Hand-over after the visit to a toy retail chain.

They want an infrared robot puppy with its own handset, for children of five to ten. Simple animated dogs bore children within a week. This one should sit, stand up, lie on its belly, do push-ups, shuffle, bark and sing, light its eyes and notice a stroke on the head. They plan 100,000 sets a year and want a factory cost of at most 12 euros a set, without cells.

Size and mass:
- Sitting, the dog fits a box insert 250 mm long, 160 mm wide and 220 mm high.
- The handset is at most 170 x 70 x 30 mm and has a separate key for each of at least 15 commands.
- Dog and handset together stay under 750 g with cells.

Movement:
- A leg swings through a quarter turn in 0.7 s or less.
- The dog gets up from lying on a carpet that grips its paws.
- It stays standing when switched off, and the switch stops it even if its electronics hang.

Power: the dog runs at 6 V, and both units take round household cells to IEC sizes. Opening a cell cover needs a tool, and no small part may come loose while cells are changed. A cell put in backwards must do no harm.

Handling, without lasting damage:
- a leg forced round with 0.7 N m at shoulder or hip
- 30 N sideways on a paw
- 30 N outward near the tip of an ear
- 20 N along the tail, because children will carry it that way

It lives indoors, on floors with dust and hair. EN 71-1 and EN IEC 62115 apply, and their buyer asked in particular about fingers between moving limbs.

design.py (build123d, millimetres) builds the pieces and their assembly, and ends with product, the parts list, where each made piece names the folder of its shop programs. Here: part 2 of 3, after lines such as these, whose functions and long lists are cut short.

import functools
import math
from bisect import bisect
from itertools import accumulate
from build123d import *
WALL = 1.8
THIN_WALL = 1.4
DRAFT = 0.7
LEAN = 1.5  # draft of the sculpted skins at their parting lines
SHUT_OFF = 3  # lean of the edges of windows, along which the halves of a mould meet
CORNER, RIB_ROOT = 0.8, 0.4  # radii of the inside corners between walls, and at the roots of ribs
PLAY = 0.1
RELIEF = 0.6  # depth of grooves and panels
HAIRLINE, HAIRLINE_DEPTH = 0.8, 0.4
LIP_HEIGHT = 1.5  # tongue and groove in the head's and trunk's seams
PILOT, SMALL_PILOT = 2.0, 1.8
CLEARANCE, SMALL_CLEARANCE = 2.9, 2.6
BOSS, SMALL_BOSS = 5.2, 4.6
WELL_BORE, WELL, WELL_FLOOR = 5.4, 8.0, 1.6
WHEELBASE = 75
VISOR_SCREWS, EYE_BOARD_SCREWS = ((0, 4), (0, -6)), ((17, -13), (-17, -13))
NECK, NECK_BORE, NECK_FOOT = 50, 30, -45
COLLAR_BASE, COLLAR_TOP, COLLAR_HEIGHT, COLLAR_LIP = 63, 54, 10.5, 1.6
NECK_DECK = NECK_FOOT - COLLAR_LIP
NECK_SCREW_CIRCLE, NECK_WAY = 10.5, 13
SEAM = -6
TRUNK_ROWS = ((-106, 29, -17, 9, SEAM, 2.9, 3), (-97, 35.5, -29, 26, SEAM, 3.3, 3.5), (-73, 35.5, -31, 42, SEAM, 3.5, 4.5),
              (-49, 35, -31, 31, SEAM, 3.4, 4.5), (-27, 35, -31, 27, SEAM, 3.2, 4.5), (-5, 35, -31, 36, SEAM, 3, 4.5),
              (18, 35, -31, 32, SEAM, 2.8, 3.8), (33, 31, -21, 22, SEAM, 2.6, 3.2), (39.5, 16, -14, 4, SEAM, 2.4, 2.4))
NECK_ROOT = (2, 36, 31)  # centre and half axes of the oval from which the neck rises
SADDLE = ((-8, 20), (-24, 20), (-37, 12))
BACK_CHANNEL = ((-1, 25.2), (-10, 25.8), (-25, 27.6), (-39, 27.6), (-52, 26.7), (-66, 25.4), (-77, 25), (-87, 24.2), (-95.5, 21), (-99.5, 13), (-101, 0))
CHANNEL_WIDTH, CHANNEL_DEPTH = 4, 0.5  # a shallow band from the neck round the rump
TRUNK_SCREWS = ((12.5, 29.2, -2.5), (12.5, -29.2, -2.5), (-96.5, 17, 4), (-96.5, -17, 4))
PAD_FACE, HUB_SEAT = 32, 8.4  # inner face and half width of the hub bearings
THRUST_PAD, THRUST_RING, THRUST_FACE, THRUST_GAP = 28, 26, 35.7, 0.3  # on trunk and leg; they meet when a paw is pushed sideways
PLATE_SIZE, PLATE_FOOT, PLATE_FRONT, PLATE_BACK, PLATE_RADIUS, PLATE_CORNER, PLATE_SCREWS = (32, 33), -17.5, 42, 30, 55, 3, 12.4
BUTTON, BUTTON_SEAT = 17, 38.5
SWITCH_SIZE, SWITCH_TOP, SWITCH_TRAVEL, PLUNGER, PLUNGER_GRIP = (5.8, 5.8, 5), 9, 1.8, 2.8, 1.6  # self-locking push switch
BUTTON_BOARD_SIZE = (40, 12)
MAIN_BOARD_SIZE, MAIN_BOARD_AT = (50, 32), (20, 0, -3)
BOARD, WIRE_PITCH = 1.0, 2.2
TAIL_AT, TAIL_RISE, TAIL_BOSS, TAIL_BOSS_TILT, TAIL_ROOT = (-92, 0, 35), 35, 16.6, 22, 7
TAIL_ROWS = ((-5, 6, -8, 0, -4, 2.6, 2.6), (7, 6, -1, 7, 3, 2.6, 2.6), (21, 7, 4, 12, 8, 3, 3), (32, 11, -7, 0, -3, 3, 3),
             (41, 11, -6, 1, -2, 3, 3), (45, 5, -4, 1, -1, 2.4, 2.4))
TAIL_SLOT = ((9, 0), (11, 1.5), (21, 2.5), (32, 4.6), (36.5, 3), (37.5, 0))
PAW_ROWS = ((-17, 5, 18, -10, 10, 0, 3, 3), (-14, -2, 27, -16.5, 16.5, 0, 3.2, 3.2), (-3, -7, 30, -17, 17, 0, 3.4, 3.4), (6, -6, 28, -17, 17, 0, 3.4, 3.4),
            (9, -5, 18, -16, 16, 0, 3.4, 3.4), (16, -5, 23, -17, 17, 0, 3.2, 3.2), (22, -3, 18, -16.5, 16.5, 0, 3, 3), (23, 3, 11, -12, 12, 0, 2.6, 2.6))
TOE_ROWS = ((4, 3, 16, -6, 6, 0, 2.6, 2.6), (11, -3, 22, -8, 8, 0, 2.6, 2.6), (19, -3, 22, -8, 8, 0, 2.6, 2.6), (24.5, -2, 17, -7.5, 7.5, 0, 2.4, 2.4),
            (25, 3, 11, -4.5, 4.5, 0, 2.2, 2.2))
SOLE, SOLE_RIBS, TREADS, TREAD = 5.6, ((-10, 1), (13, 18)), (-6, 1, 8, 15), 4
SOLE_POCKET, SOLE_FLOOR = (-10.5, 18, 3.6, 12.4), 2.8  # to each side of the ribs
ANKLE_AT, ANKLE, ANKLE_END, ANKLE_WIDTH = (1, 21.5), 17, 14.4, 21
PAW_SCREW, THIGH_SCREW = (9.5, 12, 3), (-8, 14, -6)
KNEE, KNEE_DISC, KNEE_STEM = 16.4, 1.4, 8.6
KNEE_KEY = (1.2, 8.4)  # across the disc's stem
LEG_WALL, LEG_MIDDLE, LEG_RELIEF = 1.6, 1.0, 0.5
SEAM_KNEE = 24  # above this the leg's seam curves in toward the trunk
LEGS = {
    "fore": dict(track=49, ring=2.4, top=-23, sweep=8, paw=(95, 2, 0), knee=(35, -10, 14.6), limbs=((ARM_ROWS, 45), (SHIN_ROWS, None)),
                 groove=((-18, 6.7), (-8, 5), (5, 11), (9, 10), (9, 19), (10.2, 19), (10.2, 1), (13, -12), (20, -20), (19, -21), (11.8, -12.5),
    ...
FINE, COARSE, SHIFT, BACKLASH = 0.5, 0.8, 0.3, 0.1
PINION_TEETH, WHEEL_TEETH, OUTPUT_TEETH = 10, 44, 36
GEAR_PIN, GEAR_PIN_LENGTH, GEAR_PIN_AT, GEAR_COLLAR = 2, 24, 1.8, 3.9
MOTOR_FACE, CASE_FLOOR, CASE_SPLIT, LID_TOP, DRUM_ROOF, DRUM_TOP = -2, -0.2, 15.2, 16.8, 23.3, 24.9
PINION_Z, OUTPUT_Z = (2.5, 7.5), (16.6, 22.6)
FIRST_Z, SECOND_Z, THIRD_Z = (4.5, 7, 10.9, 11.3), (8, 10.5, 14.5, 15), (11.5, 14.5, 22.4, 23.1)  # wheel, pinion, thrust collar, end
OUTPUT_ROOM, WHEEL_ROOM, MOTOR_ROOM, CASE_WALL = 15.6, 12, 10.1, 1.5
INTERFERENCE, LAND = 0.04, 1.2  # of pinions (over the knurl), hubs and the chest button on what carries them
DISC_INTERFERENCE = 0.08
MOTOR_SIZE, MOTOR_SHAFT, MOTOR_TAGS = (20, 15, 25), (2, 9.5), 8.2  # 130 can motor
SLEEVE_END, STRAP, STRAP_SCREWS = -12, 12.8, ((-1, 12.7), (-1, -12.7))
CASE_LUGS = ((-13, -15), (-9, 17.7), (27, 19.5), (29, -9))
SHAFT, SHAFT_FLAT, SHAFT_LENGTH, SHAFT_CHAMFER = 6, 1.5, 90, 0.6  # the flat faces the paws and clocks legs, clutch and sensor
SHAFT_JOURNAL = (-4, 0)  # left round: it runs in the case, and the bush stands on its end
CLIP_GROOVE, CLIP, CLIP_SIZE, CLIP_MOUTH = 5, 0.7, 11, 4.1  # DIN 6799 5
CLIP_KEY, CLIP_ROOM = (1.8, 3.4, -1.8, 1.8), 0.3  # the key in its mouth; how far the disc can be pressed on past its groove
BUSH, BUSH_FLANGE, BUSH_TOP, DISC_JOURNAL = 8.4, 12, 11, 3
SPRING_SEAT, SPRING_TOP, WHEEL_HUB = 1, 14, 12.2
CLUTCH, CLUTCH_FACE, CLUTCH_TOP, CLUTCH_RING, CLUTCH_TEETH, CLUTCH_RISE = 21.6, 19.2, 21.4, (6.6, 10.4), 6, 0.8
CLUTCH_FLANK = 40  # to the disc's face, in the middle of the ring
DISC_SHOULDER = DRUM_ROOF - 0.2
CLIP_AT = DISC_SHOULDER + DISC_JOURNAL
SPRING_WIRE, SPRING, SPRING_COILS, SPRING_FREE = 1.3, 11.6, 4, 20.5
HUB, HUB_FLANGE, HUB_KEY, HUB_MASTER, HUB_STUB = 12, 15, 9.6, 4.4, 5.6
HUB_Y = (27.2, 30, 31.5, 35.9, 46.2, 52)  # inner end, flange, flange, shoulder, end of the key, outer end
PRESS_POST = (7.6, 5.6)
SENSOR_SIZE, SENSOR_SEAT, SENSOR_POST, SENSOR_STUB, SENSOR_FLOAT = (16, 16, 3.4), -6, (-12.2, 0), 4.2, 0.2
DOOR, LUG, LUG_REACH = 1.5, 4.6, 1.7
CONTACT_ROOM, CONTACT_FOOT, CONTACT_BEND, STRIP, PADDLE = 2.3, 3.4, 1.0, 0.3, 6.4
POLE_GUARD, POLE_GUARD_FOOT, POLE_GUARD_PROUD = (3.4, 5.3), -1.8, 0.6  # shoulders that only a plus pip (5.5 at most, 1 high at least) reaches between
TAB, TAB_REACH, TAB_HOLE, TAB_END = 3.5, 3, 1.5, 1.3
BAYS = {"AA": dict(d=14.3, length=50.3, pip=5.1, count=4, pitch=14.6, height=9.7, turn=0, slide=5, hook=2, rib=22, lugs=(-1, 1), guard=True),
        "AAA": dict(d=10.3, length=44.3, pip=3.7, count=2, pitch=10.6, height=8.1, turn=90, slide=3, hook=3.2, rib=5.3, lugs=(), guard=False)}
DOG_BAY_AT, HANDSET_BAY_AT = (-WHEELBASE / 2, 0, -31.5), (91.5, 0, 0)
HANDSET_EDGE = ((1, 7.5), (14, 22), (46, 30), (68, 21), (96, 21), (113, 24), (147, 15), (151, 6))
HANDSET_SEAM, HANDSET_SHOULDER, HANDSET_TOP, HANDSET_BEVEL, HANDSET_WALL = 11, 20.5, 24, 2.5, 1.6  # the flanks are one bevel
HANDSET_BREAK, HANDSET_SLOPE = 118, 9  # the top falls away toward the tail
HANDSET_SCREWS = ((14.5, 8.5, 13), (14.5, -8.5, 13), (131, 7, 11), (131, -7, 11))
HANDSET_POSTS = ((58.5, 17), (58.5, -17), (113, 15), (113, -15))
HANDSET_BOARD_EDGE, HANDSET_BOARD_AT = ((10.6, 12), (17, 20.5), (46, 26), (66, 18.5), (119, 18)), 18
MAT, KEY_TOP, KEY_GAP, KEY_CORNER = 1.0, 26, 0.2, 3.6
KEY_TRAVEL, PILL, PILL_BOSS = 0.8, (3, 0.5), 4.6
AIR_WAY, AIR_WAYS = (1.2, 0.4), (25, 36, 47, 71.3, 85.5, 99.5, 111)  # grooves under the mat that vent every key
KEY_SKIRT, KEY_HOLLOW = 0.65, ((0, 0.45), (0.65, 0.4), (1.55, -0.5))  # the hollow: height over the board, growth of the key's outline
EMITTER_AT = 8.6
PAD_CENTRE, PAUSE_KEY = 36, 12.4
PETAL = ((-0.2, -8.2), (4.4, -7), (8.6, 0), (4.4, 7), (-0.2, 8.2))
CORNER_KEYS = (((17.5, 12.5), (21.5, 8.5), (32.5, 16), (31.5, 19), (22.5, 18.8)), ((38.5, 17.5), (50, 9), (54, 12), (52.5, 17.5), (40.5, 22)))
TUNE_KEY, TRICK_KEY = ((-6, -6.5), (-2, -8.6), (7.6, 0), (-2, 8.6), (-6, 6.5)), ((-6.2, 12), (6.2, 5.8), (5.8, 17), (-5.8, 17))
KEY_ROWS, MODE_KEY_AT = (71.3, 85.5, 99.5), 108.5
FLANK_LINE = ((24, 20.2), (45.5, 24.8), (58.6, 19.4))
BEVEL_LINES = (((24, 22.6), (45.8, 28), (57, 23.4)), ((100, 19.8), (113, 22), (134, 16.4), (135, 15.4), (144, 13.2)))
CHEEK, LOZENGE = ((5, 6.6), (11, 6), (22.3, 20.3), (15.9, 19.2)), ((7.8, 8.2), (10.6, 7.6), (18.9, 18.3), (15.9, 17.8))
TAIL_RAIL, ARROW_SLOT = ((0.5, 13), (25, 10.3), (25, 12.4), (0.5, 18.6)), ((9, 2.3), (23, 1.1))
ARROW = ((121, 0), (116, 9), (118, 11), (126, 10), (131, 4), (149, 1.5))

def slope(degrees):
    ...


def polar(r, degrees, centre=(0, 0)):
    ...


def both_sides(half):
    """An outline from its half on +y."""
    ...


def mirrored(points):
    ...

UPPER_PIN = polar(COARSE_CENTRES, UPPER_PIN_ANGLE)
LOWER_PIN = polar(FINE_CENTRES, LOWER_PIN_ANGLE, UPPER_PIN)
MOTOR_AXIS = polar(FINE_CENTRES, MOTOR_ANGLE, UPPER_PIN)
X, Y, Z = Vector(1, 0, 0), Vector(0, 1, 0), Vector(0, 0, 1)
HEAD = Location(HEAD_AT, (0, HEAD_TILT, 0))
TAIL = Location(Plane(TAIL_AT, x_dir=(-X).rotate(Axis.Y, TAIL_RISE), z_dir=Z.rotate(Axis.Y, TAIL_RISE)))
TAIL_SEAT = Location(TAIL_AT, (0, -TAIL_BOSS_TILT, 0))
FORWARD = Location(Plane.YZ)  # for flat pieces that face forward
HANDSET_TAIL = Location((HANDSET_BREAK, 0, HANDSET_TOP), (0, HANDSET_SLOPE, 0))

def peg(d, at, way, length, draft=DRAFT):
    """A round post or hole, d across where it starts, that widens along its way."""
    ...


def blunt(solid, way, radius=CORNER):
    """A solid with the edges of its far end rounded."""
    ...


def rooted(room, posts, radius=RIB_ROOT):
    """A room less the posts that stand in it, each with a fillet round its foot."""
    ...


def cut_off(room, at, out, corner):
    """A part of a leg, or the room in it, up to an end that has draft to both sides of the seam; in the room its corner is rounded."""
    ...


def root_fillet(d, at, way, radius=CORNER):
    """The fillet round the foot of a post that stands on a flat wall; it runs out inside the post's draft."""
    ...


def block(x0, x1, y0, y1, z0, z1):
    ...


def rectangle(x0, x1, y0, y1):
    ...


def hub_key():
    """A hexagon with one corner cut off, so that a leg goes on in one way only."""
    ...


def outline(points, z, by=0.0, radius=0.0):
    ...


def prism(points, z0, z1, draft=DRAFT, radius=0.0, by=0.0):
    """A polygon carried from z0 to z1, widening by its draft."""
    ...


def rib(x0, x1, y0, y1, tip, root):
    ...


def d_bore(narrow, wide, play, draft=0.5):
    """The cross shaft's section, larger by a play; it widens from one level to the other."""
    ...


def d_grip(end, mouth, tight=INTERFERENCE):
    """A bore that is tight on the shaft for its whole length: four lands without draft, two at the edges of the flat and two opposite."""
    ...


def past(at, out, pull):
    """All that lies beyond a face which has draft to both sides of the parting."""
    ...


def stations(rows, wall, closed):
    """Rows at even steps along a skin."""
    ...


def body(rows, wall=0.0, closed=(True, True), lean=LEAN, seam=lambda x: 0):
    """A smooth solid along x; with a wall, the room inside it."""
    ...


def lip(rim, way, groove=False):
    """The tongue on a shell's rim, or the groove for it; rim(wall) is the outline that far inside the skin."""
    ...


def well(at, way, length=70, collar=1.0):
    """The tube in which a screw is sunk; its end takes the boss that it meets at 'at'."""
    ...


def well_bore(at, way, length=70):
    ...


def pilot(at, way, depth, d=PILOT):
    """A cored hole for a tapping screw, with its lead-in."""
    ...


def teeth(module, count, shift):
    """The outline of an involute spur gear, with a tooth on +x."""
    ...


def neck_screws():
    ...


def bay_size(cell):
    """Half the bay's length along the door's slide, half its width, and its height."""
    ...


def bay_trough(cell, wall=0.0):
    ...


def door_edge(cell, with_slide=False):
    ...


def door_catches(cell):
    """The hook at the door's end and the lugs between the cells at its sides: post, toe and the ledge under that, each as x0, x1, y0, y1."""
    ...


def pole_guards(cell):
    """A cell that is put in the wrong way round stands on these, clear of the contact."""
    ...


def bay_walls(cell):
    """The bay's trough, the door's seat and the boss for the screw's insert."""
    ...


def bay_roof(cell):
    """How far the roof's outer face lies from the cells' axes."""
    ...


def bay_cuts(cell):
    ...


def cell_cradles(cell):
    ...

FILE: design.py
def contact_flat(cell, link, straight_tab=True):
    """A contact's outline; x across, y up from the cell's axis. A link is notched for the pole guards."""
    bay = BAYS[cell]
    roof, middle = bay["pitch"] / 2 + PLAY / 2, link * bay["pitch"] / 2
    under = lambda x: math.sqrt(roof ** 2 - x ** 2)
    if not link:
        shoulder = [(TAB / 2, under(TAB / 2))]
    elif bay["guard"]:
        shoulder = [(middle, roof), (middle - PADDLE / 2, roof), (middle - PADDLE / 2, POLE_GUARD_FOOT - PLAY), (TAB / 2, POLE_GUARD_FOOT - PLAY)]
    else:
        shoulder = [(middle, roof), (TAB / 2, roof)]
    top = bay_roof(cell) - CONTACT_BEND + straight_tab * (math.pi / 2 * (CONTACT_BEND + STRIP / 2) + TAB_REACH)
    edge = [(middle + PADDLE / 2, CONTACT_FOOT - bay["height"]), (middle + PADDLE / 2, under(PADDLE / 2)), *shoulder, (TAB / 2, top)]
    return edge + [(-x, y) for x, y in edge[::-1]]


def bent_tab(root):
    """The section of a tab that leaves its plate at y = root and bends away from the cell."""
    inner, outer = CONTACT_BEND, CONTACT_BEND + STRIP
    with BuildSketch() as section:
        with BuildLine():
            RadiusArc((root, 0), (root + inner, -inner), inner)
            RadiusArc((root, STRIP), (root + outer, -inner), outer)
            Line((root, 0), (root, STRIP))
            Polyline((root + inner, -inner), (root + inner, -inner - TAB_REACH), (root + outer, -inner - TAB_REACH), (root + outer, -inner))
        make_face()
    return section.sketch


def contact(cell, link, straight_tab=False):
    """A flat stamped plate: a plus pip bears on it, and a coil spring stands on it for a minus end. Its tab passes through the bay's roof
    and is laid over the end wall."""
    edge = contact_flat(cell, link, straight_tab)
    top = max(y for _, y in edge)
    with BuildPart() as part:
        with BuildSketch():
            Polygon(*edge, align=None)
        extrude(amount=STRIP)
        if straight_tab:
            add(peg(TAB_HOLE, (0, top - TAB_END, 0), Z, STRIP, 0), mode=Mode.SUBTRACT)
        else:
            extrude(Plane.YZ * bent_tab(top), TAB / 2, both=True)
            add(peg(TAB_HOLE, (0, top, TAB_END - TAB_REACH - CONTACT_BEND), Y, 2, 0), mode=Mode.SUBTRACT)
    return part.part


def make_aa_link():
    return contact("AA", True)


def make_aa_terminal():
    return contact("AA", False)


def make_aaa_link():
    return contact("AAA", True)


def make_aaa_terminal():
    return contact("AAA", False)


# Trunk

@functools.cache
def trunk_skin(wall=0.0):
    return body(TRUNK_ROWS, wall)


def oval(a, b, at):
    return Wire([Edge.make_ellipse(a, b, Plane(at))])


def neck_cone(wall):
    x, a, b = NECK_ROOT
    deck, base = NECK / 2 - PLAY - 0.68 * wall, COLLAR_BASE / 2 - 3 - PLAY - 1.08 * wall
    return Solid.make_loft([oval(deck + 0.01, deck, HEAD * Pos(0, 0, NECK_DECK - wall)), oval(base + 0.01, base, HEAD * Pos(0, 0, NECK_FOOT - COLLAR_HEIGHT)),
                            oval(a - wall, b - wall, Pos(x, 0, SEAM + 1 - wall / 4))], ruled=True)


def tail_boss(wall):
    r = TAIL_BOSS / 2 - wall
    return Solid.make_loft([oval(r + 0.01, r, TAIL_SEAT * Pos(0, 0, -wall)), oval(13.5 - wall, 12 - wall, Pos(TAIL_AT[0] + 5, 0, 12 - wall))], ruled=True)


@functools.cache
def back_channel():
    """Its lower wall leans out at 45 degrees, so that it meets the falling skin in a blunt edge."""
    middle, half = Edge.make_spline([(x, y, 0) for x, y in both_sides(BACK_CHANNEL)]), CHANNEL_WIDTH / 2
    steps = [(middle.position_at(k / 60), middle.tangent_at(k / 60).cross(Z)) for k in range(61)]
    brink = [max(hit.Z for hit, _ in trunk_skin().find_intersection_points(Axis(p + out * half, Z))) for p, out in steps]
    levels = []
    for lift, flare, follow in ((0, -half, 0), (-half, -half, 1), (half, half, 1), (45, half, 0)):
        inner, outer = ([p + out * u + Z * (lift + follow * z) for (p, out), z in zip(steps, brink)] for u in (-half, half + flare))
        sides = [Edge.make_spline(points, parameters=list(range(61))) for points in (inner, outer[::-1])]
        levels.append(Wire([sides[0], Edge.make_line(inner[-1], outer[-1]), sides[1], Edge.make_line(outer[0], inner[0])]))
    return Solid.make_loft(levels, ruled=True) - trunk_skin(CHANNEL_DEPTH)


@functools.cache
def back_hull(wall=0.0):
    skin = trunk_skin(wall) if wall else trunk_skin() - back_channel()
    rises = [neck_cone(wall), tail_boss(wall)]
    return skin.fuse(*([blunt(rise, Z) for rise in rises] if wall == WALL else rises))


def trunk_rim(wall):
    rows = stations(TRUNK_ROWS, wall, (True, True))[1:-1]
    points = [(TRUNK_ROWS[0][0] + wall, 0), *((r[0], r[2]) for r in rows), (TRUNK_ROWS[-1][0] - wall, 0)]
    return Wire([Edge.make_spline([(x, y, SEAM) for x, y in both_sides(points)], periodic=True)])


def trunk_lip(groove):
    gaps = [block(x - HUB_SEAT - 1.6, x + HUB_SEAT + 1.6, -50, 50, -20, 20) for x in (0, -WHEELBASE)] + [block(30, 50, -19, 19, -20, 20)]
    return lip(trunk_rim, Z, groove).cut(*gaps)


def hub_seats():
    return [(x, side) for x in (0, -WHEELBASE) for side in (1, -1)]


def hub_bore(x, side):
    return peg(HUB + 0.3, (x, side * (PAD_FACE - 1), 0), Y * side, 7, 0)


def hub_notches():
    half = HUB_SEAT + PLAY
    return [hub_bore(x, s).fuse(prism(rectangle(x - half, x + half, s * (PAD_FACE - 1), s * (PAD_FACE + 6)), 0, SEAM - 1, SHUT_OFF)) for x, s in hub_seats()]


def thrust_pads():
    half, inner, outer = THRUST_PAD / 2 + PLAY, PAD_FACE - 2, THRUST_FACE + 1
    return [peg(THRUST_PAD, (x, s * inner, 0), Y * s, outer - inner, 0).fuse(rib(x - half, x + half, s * inner, s * outer, 0, SEAM))
            - past((x, s * THRUST_FACE, SEAM), Y * s, Z) for x, s in hub_seats()]


def chest_box(by=0.0):
    width, height = PLATE_SIZE
    return FORWARD * prism(rectangle(-width / 2, width / 2, PLATE_FOOT, PLATE_FOOT + height), 45, PLATE_BACK - abs(by), DRAFT, PLATE_CORNER, by)


def drive_place(axle):
    """The two drives are alike; the front one is turned round."""
    return Location(Plane((0, 0, 0), x_dir=-X, z_dir=Y) if axle == "fore" else Plane((-WHEELBASE, 0, 0), x_dir=X, z_dir=-Y))


def in_drive(axle, x0, x1, z0, z1, tip, root):
    """An upright rib, given along a drive's x and z."""
    a, b = ((drive_place(axle) * Pos(x, 0, z)).position for x, z in ((x0, z0), (x1, z1)))
    return rib(a.X, b.X, a.Y, b.Y, tip, root)


def make_back_shell():
    x, _, z = MAIN_BOARD_AT
    with BuildPart() as room:  # bosses, bearing pads and the ribs that hold drives and board down
        add(back_hull(WALL))
        add([peg(BOSS, at, Z, 30) for at in TRUNK_SCREWS], mode=Mode.SUBTRACT)
        add([rib(a - HUB_SEAT - 1.1, a + HUB_SEAT + 1.1, s * (PAD_FACE + 0.05), s * 40, -0.5, 25) for a, s in hub_seats()], mode=Mode.SUBTRACT)
        top = UPPER_PIN[1] + WHEEL_ROOM + CASE_WALL
        add([in_drive(axle, UPPER_PIN[0] - 0.6, UPPER_PIN[0] + 0.6, 8, LID_TOP, top, 45) for axle in LEGS], mode=Mode.SUBTRACT)
        add([rib(x - 3, x + 1, s * 23.4, s * 24.6, z + MAIN_BOARD_SIZE[1] / 2 + PLAY / 2, 40) for s in (1, -1)], mode=Mode.SUBTRACT)
    with BuildPart() as saddle:
        add(prism(both_sides(SADDLE), 20, 45, 0, 2))
        add(trunk_skin(-RELIEF), mode=Mode.INTERSECT)
    with BuildPart() as shell:
        add(back_hull())
        add([saddle.part, *thrust_pads()])
        split(bisect_by=Plane.XY.offset(SEAM))
        add(room.part, mode=Mode.SUBTRACT)
        add([trunk_lip(True), *hub_notches(), chest_box(PLAY)], mode=Mode.SUBTRACT)
        add([pilot(at, Z, 11) for at in TRUNK_SCREWS], mode=Mode.SUBTRACT)
        for at, d in (((0, 0), NECK_WAY), *((at, CLEARANCE + 0.7) for at in neck_screws())):
            add(peg(d, (HEAD * Pos(*at, NECK_DECK - WALL / 2)).position - Z * 5, Z, 10, 0), mode=Mode.SUBTRACT)
        add(peg(TAIL_ROOT, Vector(TAIL_AT) - Z * 5, Z, 10, 0), mode=Mode.SUBTRACT)
    return shell.part


def make_belly_shell():
    bay, (x, _, z), (width, height) = Pos(DOG_BAY_AT), MAIN_BOARD_AT, MAIN_BOARD_SIZE
    roof, case = DOG_BAY_AT[2] + bay_size("AA")[2] + 1, LOWER_PIN[1] - WHEEL_ROOM - CASE_WALL
    with BuildPart() as fittings:  # bearing pads, webs for the front wells and the slots for two boards
        add([rib(a - 3, a + 3, b, 1.4 * b, SEAM, -30) for a, b, _ in TRUNK_SCREWS[:2]])
        for s in (1, -1):
            add([rib(a - HUB_SEAT, a + HUB_SEAT, s * (PAD_FACE + 0.05), s * 40, SEAM, -30) for a in (0, -WHEELBASE)])
            add(rib(x - 1.6, x + BOARD + 1.6, s * (width / 2 - 1.5), s * (width / 2 + 1.6), SEAM - 0.5, -35))
            add(rib(PLATE_BACK - BOARD - 1.6, PLATE_BACK + 1.6, s * (BUTTON_BOARD_SIZE[0] / 2 - 2), s * (BUTTON_BOARD_SIZE[0] / 2 + 1.6), SEAM - 0.5, -35))
    with BuildPart() as room:
        add(rooted(trunk_skin(WALL), [bay * bay_trough("AA", THIN_WALL - PLAY), *(well(at, Z, 45) for at in TRUNK_SCREWS[2:])]))
        add(fittings.part, mode=Mode.SUBTRACT)
    with BuildPart() as wells:
        add([well(at, Z, 45) for at in TRUNK_SCREWS[:2]])
        add([well(at, Z, at[2] - SEAM + 2) for at in TRUNK_SCREWS[2:]])  # where they stand above the seam
        add(trunk_skin(WALL / 2), mode=Mode.INTERSECT)
        add(block(0, 30, -40, 40, SEAM + LIP_HEIGHT, 10) - trunk_skin(WALL + PLAY), mode=Mode.SUBTRACT)
    with BuildPart() as plinth:  # the frame round the battery door
        add(bay * prism(door_edge("AA", True), 0, 9, LEAN, 2, THIN_WALL))
        add([bay * prism(rectangle(x0 - BAYS["AA"]["slide"], x1, *ys), 0, 10, LEAN, 0.5, THIN_WALL) for _, _, (x0, x1, *ys) in door_catches("AA")])
        add(trunk_skin(0.7 * WALL), mode=Mode.SUBTRACT)
    with BuildPart() as shell:
        add([trunk_skin(), *thrust_pads()])
        split(bisect_by=Plane.XY.offset(SEAM), keep=Keep.BOTTOM)
        add(room.part, mode=Mode.SUBTRACT)
        add([wells.part, plinth.part])
        add(trunk_lip(False))
        add([rib(a - HUB_SEAT + PLAY, a + HUB_SEAT - PLAY, s * (PAD_FACE + 0.1), s * (PAD_FACE + 2.5), -PLAY, SEAM - 0.5) for a, s in hub_seats()])
        add([bay * wall for wall in bay_walls("AA")])
        for axle in LEGS:  # a cradle and two cheeks for each gear case
            add(in_drive(axle, LOWER_PIN[0] - 0.6, LOWER_PIN[0] + 0.6, 4, LID_TOP + 1, case, roof))
            add([in_drive(axle, along, along + 3, a, a + 1.3, case + high, roof) for along, a, high in ((15, MOTOR_FACE - 1.45, 5), (16, LID_TOP + 0.15, 3.5))])
        add([bay * cut for cut in bay_cuts("AA")], mode=Mode.SUBTRACT)
        add([bay * web for web in cell_cradles("AA") + pole_guards("AA")])
        add([*(hub_bore(a, s) for a, s in hub_seats()), chest_box(PLAY)], mode=Mode.SUBTRACT)
        add([cut for at in TRUNK_SCREWS for cut in well_bore(at, Z)], mode=Mode.SUBTRACT)
        add(prism(rectangle(x, x + BOARD, -width / 2, width / 2), z - height / 2, 0, 0.5, by=PLAY / 2), mode=Mode.SUBTRACT)
        add(prism(rectangle(PLATE_BACK - BOARD, PLATE_BACK, -BUTTON_BOARD_SIZE[0] / 2, BUTTON_BOARD_SIZE[0] / 2), SEAM - BUTTON_BOARD_SIZE[1] / 2, 0, 0.5,
                  by=PLAY / 2), mode=Mode.SUBTRACT)
    return shell.part


def chest_sphere(wall):
    return Location((PLATE_FRONT - PLATE_RADIUS, 0, 1), (0, 0, 180)) * Solid.make_sphere(PLATE_RADIUS - wall)


def chest_dome(wall):
    return chest_sphere(wall) & chest_box(-wall)


def plate_screws():
    return [Vector(PLATE_BACK, y, SEAM) for y in (PLATE_SCREWS, -PLATE_SCREWS)]


def make_chest_plate():
    """It sits in a notch of both shells, keyed there by the button's board."""
    with BuildPart() as room:
        add(blunt(chest_dome(WELL_FLOOR), X))
        add([peg(BUTTON + 2.6, (BUTTON_SEAT, 0, SEAM), X, 6), *(peg(SMALL_BOSS + 0.6, at, X, 12) for at in plate_screws())], mode=Mode.SUBTRACT)
        add(peg(BUTTON + 2.4, (BUTTON_SEAT, 0, SEAM), -X, 10))
    with BuildPart() as seam:  # the trunk's seam runs on across its face
        add(block(PLATE_BACK, PLATE_FRONT, -20, 20, SEAM - HAIRLINE / 2, SEAM + HAIRLINE / 2))
        add(chest_sphere(HAIRLINE_DEPTH), mode=Mode.SUBTRACT)
    with BuildPart() as plate:
        add(chest_dome(0))
        add(room.part, mode=Mode.SUBTRACT)
        add(seam.part, mode=Mode.SUBTRACT)
        add(peg(BUTTON + 0.4, (BUTTON_SEAT - 1, 0, SEAM), X, 10, 0), mode=Mode.SUBTRACT)
        add([pilot(at, X, 7, SMALL_PILOT) for at in plate_screws()], mode=Mode.SUBTRACT)
    return plate.part


def make_chest_button():
    """z = 0 is the face of its flange; its stem is pressed on the switch's plunger."""
    top, r, seat, bore = PLATE_FRONT - BUTTON_SEAT, BUTTON / 2, PLATE_BACK + SWITCH_TOP - BUTTON_SEAT, (PLUNGER - INTERFERENCE) / 2
    mouth = seat - PLUNGER_GRIP
    with BuildPart() as button:
        with BuildSketch(Plane.XZ):
            with BuildLine():
                Polyline((r - PLAY, top - 0.4), (r, 0), (r + 1, 0), (r + 1, -1), (r - 1.3, -1), (r - 1.5, top - 1.6), (bore + 1.2, top - 1.2),
                         (bore + 1.1, mouth), (bore + 0.2, mouth), (bore, mouth + 0.3), (bore, seat), (0, seat), (0, top + 0.5))
                TangentArc((0, top + 0.5), (r - PLAY, top - 0.4), tangent=(1, 0))
            make_face()
        revolve(axis=Axis.Z)
    return button.part


def tail_slot():
    """The loop's opening, flared toward both faces."""
    ring = Edge.make_spline([(x, y, 0) for x, y in both_sides(TAIL_SLOT)], periodic=True)
    points = [(ring.position_at(k / 40), ring.tangent_at(k / 40).cross(-Z)) for k in range(40)]
    levels = []
    for lift, flare, follow in ((-16, 1.6, 0), (-5, 1.2, 1), (0, 0, 1), (5, 1.2, 1), (18, 1.6, 0)):
        cut = [p + out * flare + Z * (lift + follow * tail_mid(p.X)) for p, out in points]
        levels.append(Wire([Edge.make_spline(cut, periodic=True, parameters=list(range(41)))]))
    return Solid.make_loft(levels, ruled=True)


def tail_mid(x):
    rows = stations(TAIL_ROWS, 0, (False, True))
    k = min(max(bisect([r[0] for r in rows], x), 1), len(rows) - 1)
    a, b = rows[k - 1], rows[k]
    return a[5] + (b[5] - a[5]) * (x - a[0]) / (b[0] - a[0])


def make_tail():
    seat = TAIL.inverse() * TAIL_SEAT
    with BuildPart() as tail:
        add(body(TAIL_ROWS, closed=(False, True)))
        add(tail_slot(), mode=Mode.SUBTRACT)
        add(seat * block(-20, 20, -20, 20, -20, 0), mode=Mode.SUBTRACT)
        add(TAIL.inverse() * peg(TAIL_ROOT - PLAY, Vector(TAIL_AT) - Z * 4, Z, 5.6, 0))  # barbed root
        add(seat * peg(TAIL_ROOT + 2, (-0.9, 0, -WALL - PLAY / 2), -Z, 3.6, -25))
    return tail.part


# Legs; the right ones are drawn, the left ones mirrored

def leg_seam(leg, x):
    return -LEGS[leg]["sweep"] * (max(SEAM_KNEE - x, 0) / (SEAM_KNEE - LEGS[leg]["top"])) ** 2


def inside_seam(leg, far=150):
    """All that lies on the trunk's side of a leg's seam."""
    start = LEGS[leg]["top"] - 25
    a, b = Vector(start, -far, leg_seam(leg, start)), Vector(SEAM_KNEE, -far, 0)
    corners = [b, (far, -far, 0), (far, -far, -far), (start, -far, -far), a]
    edges = [Edge.make_bezier(a, ((start + SEAM_KNEE) / 2, -far, 0), b), *(Edge.make_line(p, q) for p, q in zip(corners, corners[1:]))]
    return Solid.extrude(Face(Wire(edges)), Y * 2 * far)


def paw_place(leg):
    x, y, tilt = LEGS[leg]["paw"]
    return Location((x, y, 0), (0, 0, 90 + tilt))


@functools.cache
def paw_skin(wall=0.0):
    paw = body(PAW_ROWS, wall)
    return paw if wall else paw.fuse(body(TOE_ROWS, closed=(False, True)))


@functools.cache
def limb(leg, k, wall, corner=0.0):
    rows, cuff = LEGS[leg]["limbs"][k]
    solid = body(rows, wall, (k == 0, False), seam=lambda x: leg_seam(leg, x))
    return cut_off(solid, (cuff - wall, 0, 0), X, corner) if cuff else solid


@functools.cache
def leg_hull(leg, wall=0.0, corner=0.0):
    x, y, top = LEGS[leg]["knee"]
    with BuildPart() as hull:
        add(paw_place(leg) * cut_off(paw_skin(wall), (0, SOLE + wall, 0), -Y, corner))
        for k in range(len(LEGS[leg]["limbs"]))[::-1]:
            add(limb(leg, k, wall, corner))
        add(peg(KNEE - 2 * wall, (x, y, top - wall), -Z, top - 2, 1.5))
    return hull.part


def leg_screws(leg):
    x, y, top = LEGS[leg]["knee"]
    return [Vector(THIGH_SCREW), (paw_place(leg) * Pos(PAW_SCREW)).position, Vector(x, y, top - KNEE_STEM)]


def ankle_roll(by=0.0):
    half = ANKLE_WIDTH / 2 + by
    with BuildPart() as roll:
        with BuildSketch(Plane.XZ):
            with BuildLine():
                ThreePointArc((ANKLE_END / 2 + by, -half), (ANKLE / 2 + by, 0), (ANKLE_END / 2 + by, half))
                Polyline((ANKLE_END / 2 + by, half), (0, half), (0, -half), (ANKLE_END / 2 + by, -half))
            make_face()
        revolve(axis=Axis.Z)
    return roll.part.rotate(Axis.Z, 200)


def paw_openings(leg):
    """The pocket and scoop for the ankle patch, and the slots for the sole's ribs."""
    half, scoop = ANKLE_WIDTH / 2 + PLAY, [(0, 0), polar(15, -3), polar(15, 40), polar(13, 78)]
    pocket = ankle_roll(PLAY).fuse(*(prism(scoop, end, 0, SHUT_OFF, by=-2 * PLAY) for end in (half, -half)))
    slots = [block(a - PLAY, b + PLAY, SOLE - 1, SOLE + LEG_WALL + 0.3, -2.1, 2.1) for a, b in SOLE_RIBS]
    return [paw_place(leg) * cut for cut in (Pos(*ANKLE_AT) * pocket, *slots)]


def ankle_pin(leg, side):
    """The pin on which the ankle patch sits."""
    return paw_place(leg) * peg(4, (*ANKLE_AT, side * 0.85), Z * side, ANKLE_WIDTH)


def hub_floor(leg):
    return HUB_Y[-1] - LEGS[leg]["track"]


@functools.cache
def outer_half(leg):
    (x, y, top), post = LEGS[leg]["knee"], (0, 0, hub_floor(leg) + WELL_FLOOR)
    with BuildPart() as bosses:
        add([ankle_pin(leg, 1), *(peg(BOSS, at, Z, 25) for at in leg_screws(leg)[:2])])
        add(peg(PRESS_POST[0], post, Z, 25) - peg(PRESS_POST[1], post, Z, 25, -DRAFT))  # it leads the push straight to the hub as the leg goes on
        add(leg_hull(leg, LEG_MIDDLE), mode=Mode.INTERSECT)
    with BuildPart() as groove:
        add(prism(LEGS[leg]["groove"], -8, 20, 0))
        add(limb(leg, 0, LEG_RELIEF), mode=Mode.SUBTRACT)
    with BuildPart() as half:
        add(leg_hull(leg))
        add(inside_seam(leg), mode=Mode.SUBTRACT)
        add(groove.part, mode=Mode.SUBTRACT)
        add(leg_hull(leg, LEG_WALL, CORNER), mode=Mode.SUBTRACT)
        add(paw_openings(leg), mode=Mode.SUBTRACT)
        add(bosses.part)
        add([pilot(at, Z, 9.5) for at in leg_screws(leg)[:2]], mode=Mode.SUBTRACT)
        add(peg(BOSS + 0.5, (x, y, top - 4), Z, 5, 0), mode=Mode.SUBTRACT)
        add(Pos(x, y) * prism(around(KNEE_KEY), top - 4, top + 1, 0, by=2 * PLAY), mode=Mode.SUBTRACT)
    return half.part


def hub_socket(leg, by=0.0):
    step = HUB_Y[-2] + 0.2 - LEGS[leg]["track"]
    return [prism(hub_key(), step + by, -25, 0.5, by=by + 0.01), peg(HUB_STUB + 0.2 + 2 * by, (0, 0, hub_floor(leg) + by), -Z, 7)]

@functools.cache
def inner_half(leg):
    floor, face = Vector(0, 0, hub_floor(leg)), (0, 0, THRUST_FACE + THRUST_GAP - LEGS[leg]["track"])
    high = LEGS[leg]["ring"]
    posts = [peg(HUB_KEY + 4.6, floor + Z * (HUB_Y[-2] - HUB_Y[-1] + 0.2 + WELL_FLOOR), -Z, 15), well(THIGH_SCREW, Z, 28)]
    with BuildPart() as heads:  # of the hub's socket and the thigh's well, where they stand above the seam
        add(posts)
        add(limb(leg, 0, LEG_MIDDLE), mode=Mode.INTERSECT)
    with BuildPart() as wells:
        add([ankle_pin(leg, -1), *(well(at, Z, 28) for at in leg_screws(leg)[1:])])
        add(paw_place(leg) * rib(PAW_SCREW[0] - 2.2, PAW_SCREW[0] + 2.2, SOLE + 1.3, PAW_SCREW[1] - 3, -0.3, -20))
        add(peg(HUB_STUB + 3, floor + Z * WELL_FLOOR, -Z, 7))
        add(leg_hull(leg, LEG_MIDDLE), mode=Mode.INTERSECT)
    with BuildPart() as half:
        add(leg_hull(leg))
        add(inside_seam(leg), mode=Mode.INTERSECT)
        add(peg(THRUST_RING, face, Z, high) - peg(THRUST_RING - 2 * THIN_WALL, face, Z, high, -DRAFT))
        add(heads.part)
        add(rooted(leg_hull(leg, LEG_WALL, CORNER), posts, CORNER), mode=Mode.SUBTRACT)
        add(paw_openings(leg), mode=Mode.SUBTRACT)
        add(wells.part)
        add(paw_place(leg) * peg(2.4, (*ANKLE_AT, 0.7), -Z, 2, 0))
        add([cut for at in leg_screws(leg) for cut in well_bore(at, Z, 30)], mode=Mode.SUBTRACT)
        add([*hub_socket(leg), peg(CLEARANCE, floor, Z, 3, 0)], mode=Mode.SUBTRACT)
    return half.part


def make_right_foreleg_outer():
    return outer_half("fore")


def make_right_foreleg_inner():
    return inner_half("fore")


def make_right_hind_leg_outer():
    return outer_half("hind")


def make_right_hind_leg_inner():
    return inner_half("hind")


def make_left_foreleg_outer():
    return mirror(outer_half("fore"), Plane.XY)


def make_left_foreleg_inner():
    return mirror(inner_half("fore"), Plane.XY)


def make_left_hind_leg_outer():
    return mirror(outer_half("hind"), Plane.XY)


def make_left_hind_leg_inner():
    return mirror(inner_half("hind"), Plane.XY)


def make_knee_disc():
    """Its stem takes the screw that closes the knee, and its key keeps it from turning with that screw."""
    with BuildPart() as disc:
        Cylinder(KNEE / 2 - 0.3, KNEE_DISC, align=(Align.CENTER, Align.CENTER, Align.MIN))
        fillet(disc.edges().sort_by(Axis.Z)[-1], 0.6)
        with BuildSketch(Plane.XY.offset(KNEE_DISC)):
            SlotOverall(10, 2)
        extrude(amount=-0.4, mode=Mode.SUBTRACT)
        add([peg(BOSS, (0, 0, -KNEE_STEM), Z, KNEE_STEM), prism(around(KNEE_KEY), -LEG_WALL, 0)])
        add(pilot((0, 0, -KNEE_STEM), Z, KNEE_STEM - 0.5), mode=Mode.SUBTRACT)
    return disc.part


def make_ankle_patch():
    with BuildPart() as patch:
        add(ankle_roll())
        add([peg(ANKLE_END - 3, (0, 0, side * 0.8), Z * side, ANKLE_WIDTH) for side in (1, -1)], mode=Mode.SUBTRACT)
        Cylinder(1.3, 3, mode=Mode.SUBTRACT)
    return patch.part


def sole_pockets(by=0.0):
    x0, x1, z0, z1 = SOLE_POCKET
    return [Location(Plane.ZX) * prism(rectangle(s * z0, s * z1, x0, x1), SOLE_FLOOR - by, SOLE + 1, 5, 2, by) for s in (1, -1)]


def make_sole():
    with BuildPart() as sole:
        add(paw_skin())
        add(past((0, SOLE, 0), -Y, Z), mode=Mode.INTERSECT)
        add([past((0, 0, 0), -Y, Z), *(peg(TREAD, (x, -1, 0), Z * side, 20, 1) for x in TREADS for side in (1, -1))], mode=Mode.SUBTRACT)
        add(sole_pockets(), mode=Mode.SUBTRACT)
        for a, b in SOLE_RIBS:  # ribs that the paw's halves close on
            neck = SOLE + LEG_WALL + PLAY
            with BuildSketch(Plane.YZ.offset(a)):
                Polygon(*both_sides(((SOLE - 0.5, 2), (neck, 2), (neck, 2.8), (neck + 0.5, 2.8), (neck + 1.3, 2))), align=None)
            extrude(amount=b - a)
    return sole.part


def make_leg_hub():
    """Pushed on 17 mm of the cross shaft's flat, it carries the leg on its key; its flange behind the trunk's wall keeps it on."""
    (start, flange, journal, shoulder, key, end), floor = HUB_Y, SHAFT_LENGTH / 2
    with BuildPart() as hub:
        with BuildSketch(Plane.XY.offset(flange)):
            Circle(HUB_FLANGE / 2)
        extrude(amount=journal - flange)
        chamfer(hub.edges().sort_by(Axis.Z)[-1], 0.5)  # leads it in between the bearing pads
        add([peg(HUB, (0, 0, flange), -Z, flange - start, -DRAFT), peg(HUB, (0, 0, shoulder), -Z, shoulder - journal, 0.5)])
        add(prism(hub_key(), key, shoulder, 0.5))
        chamfer(hub.faces().sort_by(Axis.Z)[-1].edges(), 0.4)
        add(peg(HUB_STUB, (0, 0, end), -Z, end - key))
        add([d_grip(floor, start), pilot((0, 0, end), -Z, end - floor)], mode=Mode.SUBTRACT)
    return hub.part


# Drive

def make_motor_pinion():
    with BuildPart() as pinion:
        extrude(Pos(0, 0, PINION_Z[0]) * teeth(FINE, PINION_TEETH, SHIFT), PINION_Z[1] - PINION_Z[0], dir=Z)
        Hole((MOTOR_SHAFT[0] - INTERFERENCE) / 2)
    return pinion.part


def compound_wheel(levels, module):
    foot, step, top, end = levels
    with BuildPart() as wheel:
        extrude(Pos(0, 0, foot) * teeth(FINE, WHEEL_TEETH, -SHIFT), step - foot, dir=Z)
        extrude(Pos(0, 0, step) * teeth(module, PINION_TEETH, SHIFT), top - step, dir=Z)
        add(peg(GEAR_COLLAR, (0, 0, top), Z, end - top, -10))
        with BuildSketch(Plane.XY.offset(foot)):
            Circle(FINE * WHEEL_TEETH / 2 - 2.2)
            Circle(3, mode=Mode.SUBTRACT)
        extrude(amount=step - foot - THIN_WALL, mode=Mode.SUBTRACT)
        Hole((GEAR_PIN + PLAY) / 2)
        add([peg(GEAR_PIN + PLAY, (0, 0, z - way * 0.5), Z * way, 0.5, 25) for z, way in ((foot, -1), (end, 1))], mode=Mode.SUBTRACT)
    return wheel.part


def make_first_wheel():
    return compound_wheel(FIRST_Z, FINE)


def make_second_wheel():
    return compound_wheel(SECOND_Z, FINE)


def make_third_wheel():
    return compound_wheel(THIRD_Z, COARSE)


def clutch_teeth(by=0.0):
    """Radial ridges that widen with the radius, so that their flanks bear from end to end. Greased, the wheel rides off them at 0.55 to 0.7 N m."""
    tip, low, middle = 0.4 + by, CLUTCH_FACE - CLUTCH_RISE - by, sum(CLUTCH_RING) / 2
    foot = tip + (CLUTCH_RISE + by) / slope(CLUTCH_FLANK)
    corners = [(-tip, low), (tip, low), (foot, CLUTCH_FACE), (-foot, CLUTCH_FACE)]
    ends = [outline([(x * r / middle, z) for x, z in corners], r) for r in (CLUTCH_RING[0] - 4 * by, CLUTCH_RING[1] + 4 * by)]
    ridge = FORWARD * Solid.make_loft(ends, ruled=True)
    return [ridge.rotate(Axis.Z, 360 * k / CLUTCH_TEETH) for k in range(CLUTCH_TEETH)]


def make_output_wheel():
    """It turns and slides on the clutch disc's spigot; at the end of its stroke it is still 0.9 clear of the wheels beneath."""
    foot, top = OUTPUT_Z
    with BuildPart() as wheel:
        extrude(Pos(0, 0, foot) * teeth(COARSE, OUTPUT_TEETH, -SHIFT), top - foot, dir=Z)
        add(peg(WHEEL_HUB, (0, 0, SPRING_TOP), Z, foot - SPRING_TOP))
        add(peg(CLUTCH + 0.8, (0, 0, CLUTCH_FACE), Z, 4), mode=Mode.SUBTRACT)
        Hole((BUSH + 0.2) / 2)
        add(clutch_teeth(PLAY / 2), mode=Mode.SUBTRACT)
    return wheel.part


def make_clutch_disc():
    """Pressed on the shaft's flat until it leaves the clip's groove free, it holds the spring; its journal runs in the lid.
    The key on its end keeps the clip's mouth over the flat, where both jaws grip."""
    with BuildPart() as disc:
        add(peg(CLUTCH, (0, 0, CLUTCH_TOP), -Z, CLUTCH_TOP - CLUTCH_FACE, -DRAFT))
        add(clutch_teeth())
        add([peg(BUSH, (0, 0, CLUTCH_FACE), -Z, CLUTCH_FACE - BUSH_TOP, -0.5), peg(BUSH_FLANGE, (0, 0, DISC_SHOULDER), -Z, DISC_SHOULDER - CLUTCH_TOP),
             peg(BUSH, (0, 0, DISC_SHOULDER), Z, DISC_JOURNAL, -0.5)])
        chamfer([disc.edges().sort_by(Axis.Z)[k] for k in (0, -1)], 0.3)
        add(rib(*CLIP_KEY, CLIP_AT + CLIP, CLIP_AT))
        add(d_grip(CLIP_AT, BUSH_TOP, DISC_INTERFERENCE), mode=Mode.SUBTRACT)
    return disc.part


def make_clutch_spring():
    with BuildPart() as spring:
        with BuildSketch():
            Circle(SPRING / 2)
            Circle(SPRING / 2 - SPRING_WIRE, mode=Mode.SUBTRACT)
        extrude(amount=SPRING_TOP - SPRING_SEAT)
    return spring.part


def make_shaft_bush():
    """The spring's seat and guide, and the stop for pressing on the clutch disc; it stands on the shoulder where the shaft's flat ends."""
    foot, top = SHAFT_JOURNAL[1], BUSH_TOP - CLIP_ROOM
    with BuildPart() as bush:
        add([peg(BUSH_FLANGE, (0, 0, foot), Z, SPRING_SEAT - foot, 0), peg(BUSH, (0, 0, SPRING_SEAT), Z, top - SPRING_SEAT, -0.5)])
        chamfer(bush.edges().sort_by(Axis.Z)[-1], 0.3)
        add(d_bore(foot, top, PLAY), mode=Mode.SUBTRACT)
    return bush.part


def make_cross_shaft():
    """One paw forced against the other with 30 N (2.5 N m) gives 110 MPa in it, and 170 at the groove."""
    end = SHAFT_LENGTH / 2
    with BuildPart() as shaft:
        Cylinder(SHAFT / 2, SHAFT_LENGTH)
        chamfer(shaft.edges().filter_by(GeomType.CIRCLE), SHAFT_CHAMFER)
        with BuildSketch(Plane.XZ):
            Polygon(*rectangle(CLIP_GROOVE / 2, SHAFT, CLIP_AT - 0.025, CLIP_AT + CLIP + 0.025), align=None)
        revolve(axis=Axis.Z, mode=Mode.SUBTRACT)
        add([block(SHAFT_FLAT, SHAFT, -SHAFT, SHAFT, a, b) for a, b in zip(SHAFT_JOURNAL, (-end, end))], mode=Mode.SUBTRACT)
    return shaft.part


def case_lobes():
    return ((0, 0), OUTPUT_ROOM), (UPPER_PIN, WHEEL_ROOM), (LOWER_PIN, WHEEL_ROOM), (MOTOR_AXIS, MOTOR_ROOM)


def lobes(circles, z0, z1, by):
    """Circles that overlap, carried from z0 to z1, narrowing."""
    first, *rest = (peg(2 * (r + by), (*at, z0), Z * (z1 - z0), abs(z1 - z0), -LEAN) for at, r in circles)
    return first.fuse(*rest)


def case_lugs(z0, z1, draft):
    """The screw lugs, each tied to the nearest wall."""
    lugs = []
    for at in CASE_LUGS:
        centre = min(case_lobes(), key=lambda lobe: math.dist(at, lobe[0]) - lobe[1])[0]
        way = math.degrees(math.atan2(centre[1] - at[1], centre[0] - at[0]))
        lugs.append(Location((*at, 0), (0, 0, way)) * prism(rectangle(-2.5, 6.5, -2.5, 2.5), z0, z1, draft, 2.3))
    return lugs


def motor_can(z0, z1, by=0.0, draft=0.0):
    d, flats, _ = MOTOR_SIZE
    return peg(d + 2 * by, (0, 0, z0), Z * (z1 - z0), abs(z1 - z0), draft) & prism(rectangle(-d, d, -flats / 2, flats / 2), z0, z1, draft, by=by)


def strap_screws():
    return [(MOTOR_AXIS[0] + x, MOTOR_AXIS[1] + y) for x, y in STRAP_SCREWS]


def sensor_screw():
    """It seats on a stub that stands proud of the sensor's board: the board rides on the shaft, and the stub only keeps it from turning."""
    return Vector(*SENSOR_POST, SENSOR_SEAT - BOARD - SENSOR_FLOAT)


def make_gear_case():
    motor, (*wheels, _) = Pos(*MOTOR_AXIS), case_lobes()
    with BuildPart() as case:
        add([blunt(peg(2 * (r + CASE_WALL), (*at, CASE_SPLIT), -Z, CASE_SPLIT - MOTOR_FACE, -DRAFT), -Z, CORNER + CASE_WALL) for at, r in wheels])
        add(peg(2 * (MOTOR_ROOM + CASE_WALL), (*MOTOR_AXIS, CASE_SPLIT), -Z, CASE_SPLIT - SLEEVE_END, -DRAFT))
        sleeve = 2 * (MOTOR_ROOM + CASE_WALL - (CASE_SPLIT - MOTOR_FACE) * slope(DRAFT))
        add(root_fillet(sleeve, (*MOTOR_AXIS, MOTOR_FACE), -Z) & lobes(wheels, CASE_FLOOR, SLEEVE_END, -CORNER))
        add(case_lugs(CASE_SPLIT, CASE_SPLIT - 7.5, -DRAFT))
        add([blunt(peg(2 * r, (*at, CASE_SPLIT), -Z, CASE_SPLIT - CASE_FLOOR, -DRAFT), -Z) for at, r in case_lobes()], mode=Mode.SUBTRACT)
        add([peg(SMALL_BOSS, (*at, SLEEVE_END), Z, CASE_FLOOR - SLEEVE_END - 0.3) for at in strap_screws()])
        add([peg(SENSOR_STUB + 2, (*SENSOR_POST, SENSOR_SEAT), Z, MOTOR_FACE - SENSOR_SEAT + 0.5), peg(SENSOR_STUB, sensor_screw(), Z, BOARD + 1, 0)])
        add(peg(BUSH_FLANGE, (0, 0, MOTOR_FACE - 0.8), Z, 1))
        for at, top in ((UPPER_PIN, FIRST_Z[0] - 0.2), (LOWER_PIN, SECOND_Z[0] - 0.2)):
            add([peg(3.8, (*at, top), -Z, top - CASE_FLOOR + 0.5), root_fillet(3.8, (*at, CASE_FLOOR), Z)])
            add(pilot((*at, top), -Z, top - GEAR_PIN_AT, GEAR_PIN + PLAY), mode=Mode.SUBTRACT)
        add(motor * blunt(motor_can(MOTOR_FACE, SLEEVE_END, PLAY / 2, DRAFT), Z), mode=Mode.SUBTRACT)
        add([peg(SHAFT + 0.2, (0, 0, -4), Z, 5, 0), peg(6.6, (*MOTOR_AXIS, MOTOR_FACE), Z, CASE_FLOOR - MOTOR_FACE, 0)], mode=Mode.SUBTRACT)
        add([pilot((*at, CASE_SPLIT), -Z, 6.2, SMALL_PILOT) for at in CASE_LUGS], mode=Mode.SUBTRACT)
        add([pilot((*at, SLEEVE_END), Z, 9, SMALL_PILOT) for at in strap_screws()], mode=Mode.SUBTRACT)
        add(pilot(sensor_screw(), Z, 8, SMALL_PILOT), mode=Mode.SUBTRACT)
    return case.part


def lid_drums():
    return ((0, 0), OUTPUT_ROOM), (UPPER_PIN, 5.6)


def make_gear_lid():
    pin_end = GEAR_PIN_AT + GEAR_PIN_LENGTH + PLAY
    with BuildPart() as lid:
        add(lobes(case_lobes()[1:], CASE_SPLIT, LID_TOP, CASE_WALL))
        add(case_lugs(CASE_SPLIT, LID_TOP, -LEAN))
        for at, r in lid_drums():
            add(blunt(peg(2 * (r + CASE_WALL), (*at, CASE_SPLIT), Z, DRUM_TOP - CASE_SPLIT, -LEAN), Z, CORNER + CASE_WALL))
            add(root_fillet(2 * (r + CASE_WALL - PLAY / 2), (*at, LID_TOP), Z) & lobes(case_lobes()[1:], CASE_SPLIT, DRUM_TOP, CASE_WALL - PLAY))
        add([peg(4.4, (*at, pin_end + 1), -Z, pin_end + 1 - LID_TOP) for at in (UPPER_PIN, LOWER_PIN)])
        add(peg(BUSH_FLANGE, (0, 0, DRUM_TOP + 1), -Z, 1.5))
        add([blunt(peg(2 * r, (*at, CASE_SPLIT), Z, DRUM_ROOF - CASE_SPLIT, -DRAFT), Z) for at, r in lid_drums()], mode=Mode.SUBTRACT)
        add([pilot((*at, z), Z, pin_end - z, GEAR_PIN + 0.15) for at, z in ((UPPER_PIN, DRUM_ROOF), (LOWER_PIN, CASE_SPLIT))], mode=Mode.SUBTRACT)
        Hole((BUSH + 0.2) / 2)
        with Locations(*CASE_LUGS):
            Hole(SMALL_CLEARANCE / 2)
    return lid.part


def strap_sides():
    """The room between the strap's open sides, which lean for the shut-off."""
    return prism(rectangle(-STRAP / 2, STRAP / 2, -20, 20), MOTOR_FACE - MOTOR_SIZE[2] - THIN_WALL, SLEEVE_END, SHUT_OFF)


def make_motor_strap():
    back, half = MOTOR_FACE - MOTOR_SIZE[2], MOTOR_SIZE[1] / 2 + PLAY
    with BuildPart() as strap:
        add(prism(rectangle(-8, 8, -half - 1.2, half + 1.2), back - THIN_WALL, SLEEVE_END, DRAFT) & strap_sides())
        add(prism(rectangle(-5, 3, -15.6, 15.6), SLEEVE_END, SLEEVE_END - DOOR, 0, 2))
        add(prism(rectangle(-8, 8, -half, half), back, SLEEVE_END, DRAFT), mode=Mode.SUBTRACT)
        Hole(5.1)
        with Locations(*STRAP_SCREWS):
            Hole(SMALL_CLEARANCE / 2)
    return strap.part


# Handset

def handset_notches(by=0.0):
    """The emitter's bay in the front end, and two nicks in the tail."""
    nicks = [rectangle(-5, 4.5, -5.5, 5.5), rectangle(144, 160, 9.5, 12), rectangle(144, 160, -12, -9.5)]
    return [prism(nick, HANDSET_SEAM, z, DRAFT, by=by) for nick in nicks for z in (-2, 30)]


@functools.cache
def handset_hull(top, wall=0.0):
    lean = lambda z: -abs(z - HANDSET_SEAM) * slope(LEAN) - wall
    if top:
        levels = ((HANDSET_SEAM - wall / 2, 0), (HANDSET_SHOULDER - wall / 3, 0), (HANDSET_TOP - wall, HANDSET_BEVEL - wall / 2))
    else:
        levels = ((HANDSET_SEAM + wall / 2, 0), (3 + wall / 3, 0), (wall, HANDSET_BEVEL - wall / 2))
    with BuildPart() as hull:
        add(Solid.make_loft([outline(both_sides(HANDSET_EDGE), z, lean(z) - bevel) for z, bevel in levels], ruled=True))
        if not top and wall == HANDSET_WALL:
            fillet(hull.edges().group_by(Axis.Z)[0], 2 * CORNER)
        add([*handset_notches(wall), HANDSET_TAIL * block(-20, 60, -40, 40, -wall, 20)], mode=Mode.SUBTRACT)
    return hull.part


def key_outlines():
    """Eighteen keys, besides the round pause key."""
    turned = lambda points, a, r, narrow=1: [tuple(Vector(r + x, y * narrow).rotate(Axis.Z, a) + X * PAD_CENTRE)[:2] for x, y in points]
    placed = lambda points, at, way=1: [(at + way * x, y) for x, y in points]
    petals = [turned(PETAL, a, 9.4) for a in (0, 180)] + [turned(PETAL, a, 7.8, 0.9) for a in (90, 270)]
    ways = list(zip(KEY_ROWS, (-1, 1, 1)))
    sides = [*map(list, CORNER_KEYS), *(placed(TRICK_KEY, at, way) for at, way in ways)]
    return [*petals, *sides, *map(mirrored, sides), *(placed(TUNE_KEY, at, way) for at, way in ways), placed(PETAL, MODE_KEY_AT)]


def key_centres():
    return [(PAD_CENTRE, 0), *(tuple(Face(outline(key, 0)).center())[:2] for key in key_outlines())]


def key_edge(corners, z, by):
    """A smooth outline inside a key's corners."""
    ring, points = [Vector(x, y, z) for x, y in corners], []
    for a, p, b in zip(ring[-1:] + ring, ring, ring[1:] + ring[:1]):
        back, on = ((q - p) * min(KEY_CORNER / (q - p).length, 0.4) for q in (a, b))
        points += [p + back, p + (back + on) * 0.27, p + on]
    edge, hand = Edge.make_spline(points, periodic=True), math.copysign(1, (ring[1] - ring[0]).cross(ring[2] - ring[1]).Z)
    points = [edge.position_at(k / 24) + edge.tangent_at(k / 24).cross(Z) * hand * by for k in range(24)]
    return Wire([Edge.make_spline(points, periodic=True, parameters=list(range(25)))])


def keys(levels, foot=0.0):
    """All nineteen outlines, carried through levels of height and growth."""
    pause = [Wire([Edge.make_circle(PAUSE_KEY / 2 + by, Plane((PAD_CENTRE, 0, foot + z)))]) for z, by in levels]
    return [Solid.make_loft(rings, ruled=True) for rings in (pause, *([key_edge(key, foot + z, by) for z, by in levels] for key in key_outlines()))]


def emitter_bores():
    return [peg(3.1, (0, 0, HANDSET_SEAM), X, EMITTER_AT + 3, 0)]


def emitter_seat(root):
    """Two ribs that hold the emitter by its flange."""
    return [rib(a, b, -3.2, 3.2, HANDSET_SEAM, root) for a, b in ((5.5, EMITTER_AT - 1.1), (EMITTER_AT + PLAY, EMITTER_AT + 1.3))]


def hairlines(path):
    strip = [*path, *((x, y + HAIRLINE) for x, y in path[::-1])]
    return [Face(outline(points, 0)) for points in (strip, mirrored(strip))]


def make_handset_top():
    mat_top, inner = HANDSET_BOARD_AT + BOARD + MAT, HANDSET_TOP - HANDSET_WALL
    arrow = [(x - HANDSET_BREAK, y) for x, y in ARROW]
    with BuildPart() as room:
        add(handset_hull(True, HANDSET_WALL))
        add([peg(BOSS, at, Z, 14) for at in HANDSET_SCREWS] + emitter_seat(HANDSET_TOP), mode=Mode.SUBTRACT)
        add([peg(BOSS + 1.8, (x, y, mat_top), Z, 4) for x, y, _ in HANDSET_SCREWS[:2]], mode=Mode.SUBTRACT)
        add([peg(2.4, (*at, mat_top), Z, 4) for at in HANDSET_POSTS], mode=Mode.SUBTRACT)
    with BuildPart() as bevel_lines:
        with BuildSketch(Plane.XY.offset(HANDSET_TOP + 1)):
            add([line for path in BEVEL_LINES for line in hairlines(path)])
        extrude(amount=-8)
        add(handset_hull(True, HAIRLINE_DEPTH), mode=Mode.SUBTRACT)
    with BuildPart() as shell:
        add(handset_hull(True))
        add([bevel_lines.part, room.part], mode=Mode.SUBTRACT)
        add(HANDSET_TAIL * prism(both_sides(arrow), -0.5, RELIEF, 0))
        add(HANDSET_TAIL * prism(both_sides(ARROW_SLOT), 0, 1, 0), mode=Mode.SUBTRACT)
        for hand in (list, mirrored):  # raised cheeks at the front and rails on the tail
            add([prism(hand(CHEEK), HANDSET_TOP + RELIEF, HANDSET_TOP - 0.3, 15), HANDSET_TAIL * prism(hand(TAIL_RAIL), RELIEF, -0.3, 15)])
            add(prism(hand(LOZENGE), HANDSET_TOP + 0.1, HANDSET_TOP + 1, 0), mode=Mode.SUBTRACT)
        with BuildSketch(HANDSET_TAIL * Pos(0, 0, 0.1)) as slots:
            for side in (1, -1):
                with Locations(Location((9.5, side * 14.2), -side * 10)):
                    SlotOverall(15, 1.6)
        extrude(slots.sketch, 1, mode=Mode.SUBTRACT)
        with BuildSketch(Plane.XY.offset(HANDSET_TOP)):  # the lines round the key pad, and their bar
            add(hairlines(FLANK_LINE))
            Polygon(*rectangle(58.2, 59, -20.2, 20.2), align=None)
            Polygon(*rectangle(57.3, 59.9, -8, 8), align=None)
        extrude(amount=-HAIRLINE_DEPTH, mode=Mode.SUBTRACT)
        add([*keys(((inner - 0.5, KEY_GAP), (HANDSET_TOP + 1, KEY_GAP))), *emitter_bores()], mode=Mode.SUBTRACT)
        add([pilot(at, Z, 8.2) for at in HANDSET_SCREWS], mode=Mode.SUBTRACT)
    return shell.part


def make_handset_bottom():
    bay = Pos(HANDSET_BAY_AT)
    with BuildPart() as room:
        add(handset_hull(False, HANDSET_WALL))
        add(emitter_seat(0), mode=Mode.SUBTRACT)
    with BuildPart() as shell:
        add(handset_hull(False))
        add(room.part, mode=Mode.SUBTRACT)
        for k, at in enumerate(HANDSET_SCREWS):  # the front wells and four posts carry the board
            collar = HANDSET_BOARD_AT - at[2] if k < 2 else 1
            add(well(at, Z, at[2] + collar - 1, collar))
            fillet(shell.edges(Select.NEW), CORNER)
        add([peg(3, (*at, HANDSET_BOARD_AT), -Z, HANDSET_BOARD_AT - 1) for at in HANDSET_POSTS])
        fillet(shell.edges(Select.NEW), RIB_ROOT)
        add([bay * wall for wall in bay_walls("AAA")])
        add(rib(85, 86.2, -6, 6, HANDSET_BOARD_AT, bay_size("AAA")[2] + 0.5))
        add([bay * cut for cut in bay_cuts("AAA")], mode=Mode.SUBTRACT)
        add([bay * cradle for cradle in cell_cradles("AAA")])
        add([*emitter_bores(), *(cut for at in HANDSET_SCREWS for cut in well_bore(at, Z, 20))], mode=Mode.SUBTRACT)
    return shell.part


def handset_board_holes():
    return [(x, y, BOSS + 0.5, 0) for x, y, _ in HANDSET_SCREWS[:2]]


def pill_places():
    return [Pos(*at, HANDSET_BOARD_AT + BOARD + KEY_TRAVEL) for at in sorted(key_centres())]


def make_key_mat():
    """Each key stands on a thin slanting skirt over its pad; a carbon pill is moulded into the boss beneath it."""
    foot = HANDSET_BOARD_AT + BOARD
    waist = foot + MAT + KEY_SKIRT
    with BuildPart() as mat:
        add(prism(both_sides(HANDSET_BOARD_EDGE), foot, foot + MAT, 0))
        add(peg(PAUSE_KEY + 2 * KEY_SKIRT, (PAD_CENTRE, 0, foot + MAT), Z, KEY_SKIRT, -45))
        add(peg(PAUSE_KEY, (PAD_CENTRE, 0, waist), Z, KEY_TOP - waist, -1))
        fillet(mat.edges().group_by(Axis.Z)[-1], 1.2)
        for key, (x0, y0) in zip(key_outlines(), key_centres()[1:]):
            levels = ((waist, 1), (KEY_TOP - 1.3, 0.98), (KEY_TOP - 0.6, 0.95), (KEY_TOP - 0.15, 0.87), (KEY_TOP, 0.76))
            rings = [key_edge([(x0 + (x - x0) * f, y0 + (y - y0) * f) for x, y in key], z, 0) for z, f in levels]
            add(Solid.make_loft([key_edge(key, foot + MAT, KEY_SKIRT), *rings], ruled=True))
        add(keys(KEY_HOLLOW, foot), mode=Mode.SUBTRACT)
        add([peg(PILL_BOSS, (*at, foot + KEY_TRAVEL + 0.2), Z, 1, 3) for at in key_centres()])
        add([place * make_contact_pill() for place in pill_places()], mode=Mode.SUBTRACT)
        add([block(x - AIR_WAY[0] / 2, x + AIR_WAY[0] / 2, -30, 30, foot, foot + AIR_WAY[1]) for x in AIR_WAYS], mode=Mode.SUBTRACT)
        for x, y, d, _ in handset_board_holes():
            with Locations((x, y)):
                Hole(d / 2)
    return mat.part


# Circuit boards, bare

def around(size):
    return rectangle(-size[0] / 2, size[0] / 2, -size[1] / 2, size[1] / 2)


BOARDS = {  # outline; holes as x, y, diameter and the length of a slot
    "main": (around(MAIN_BOARD_SIZE), []),
    "button": (around(BUTTON_BOARD_SIZE), [(x, 0, SMALL_CLEARANCE, 0) for x in (PLATE_SCREWS, -PLATE_SCREWS)]),
    "eye": (rectangle(-27, 27, -17, 7), [(*at, SMALL_CLEARANCE, 0) for at in EYE_BOARD_SCREWS]),
    "sensor": (rectangle(-16.5, 9, -11, 11), [(0, 0, SHAFT + 1.5, 0), (*SENSOR_POST, SENSOR_STUB + PLAY, 1)]),
    "handset": (both_sides(HANDSET_BOARD_EDGE), handset_board_holes()),
}


def bare_board(name):
    edge, holes = BOARDS[name]
    with BuildPart() as board:
        add(prism(edge, 0, BOARD, 0))
        for x, y, d, slot in holes:
            with BuildSketch(), Locations((x, y)):
                SlotCenterToCenter(slot, d) if slot else Circle(d / 2)
            extrude(amount=BOARD, mode=Mode.SUBTRACT)
    return board.part
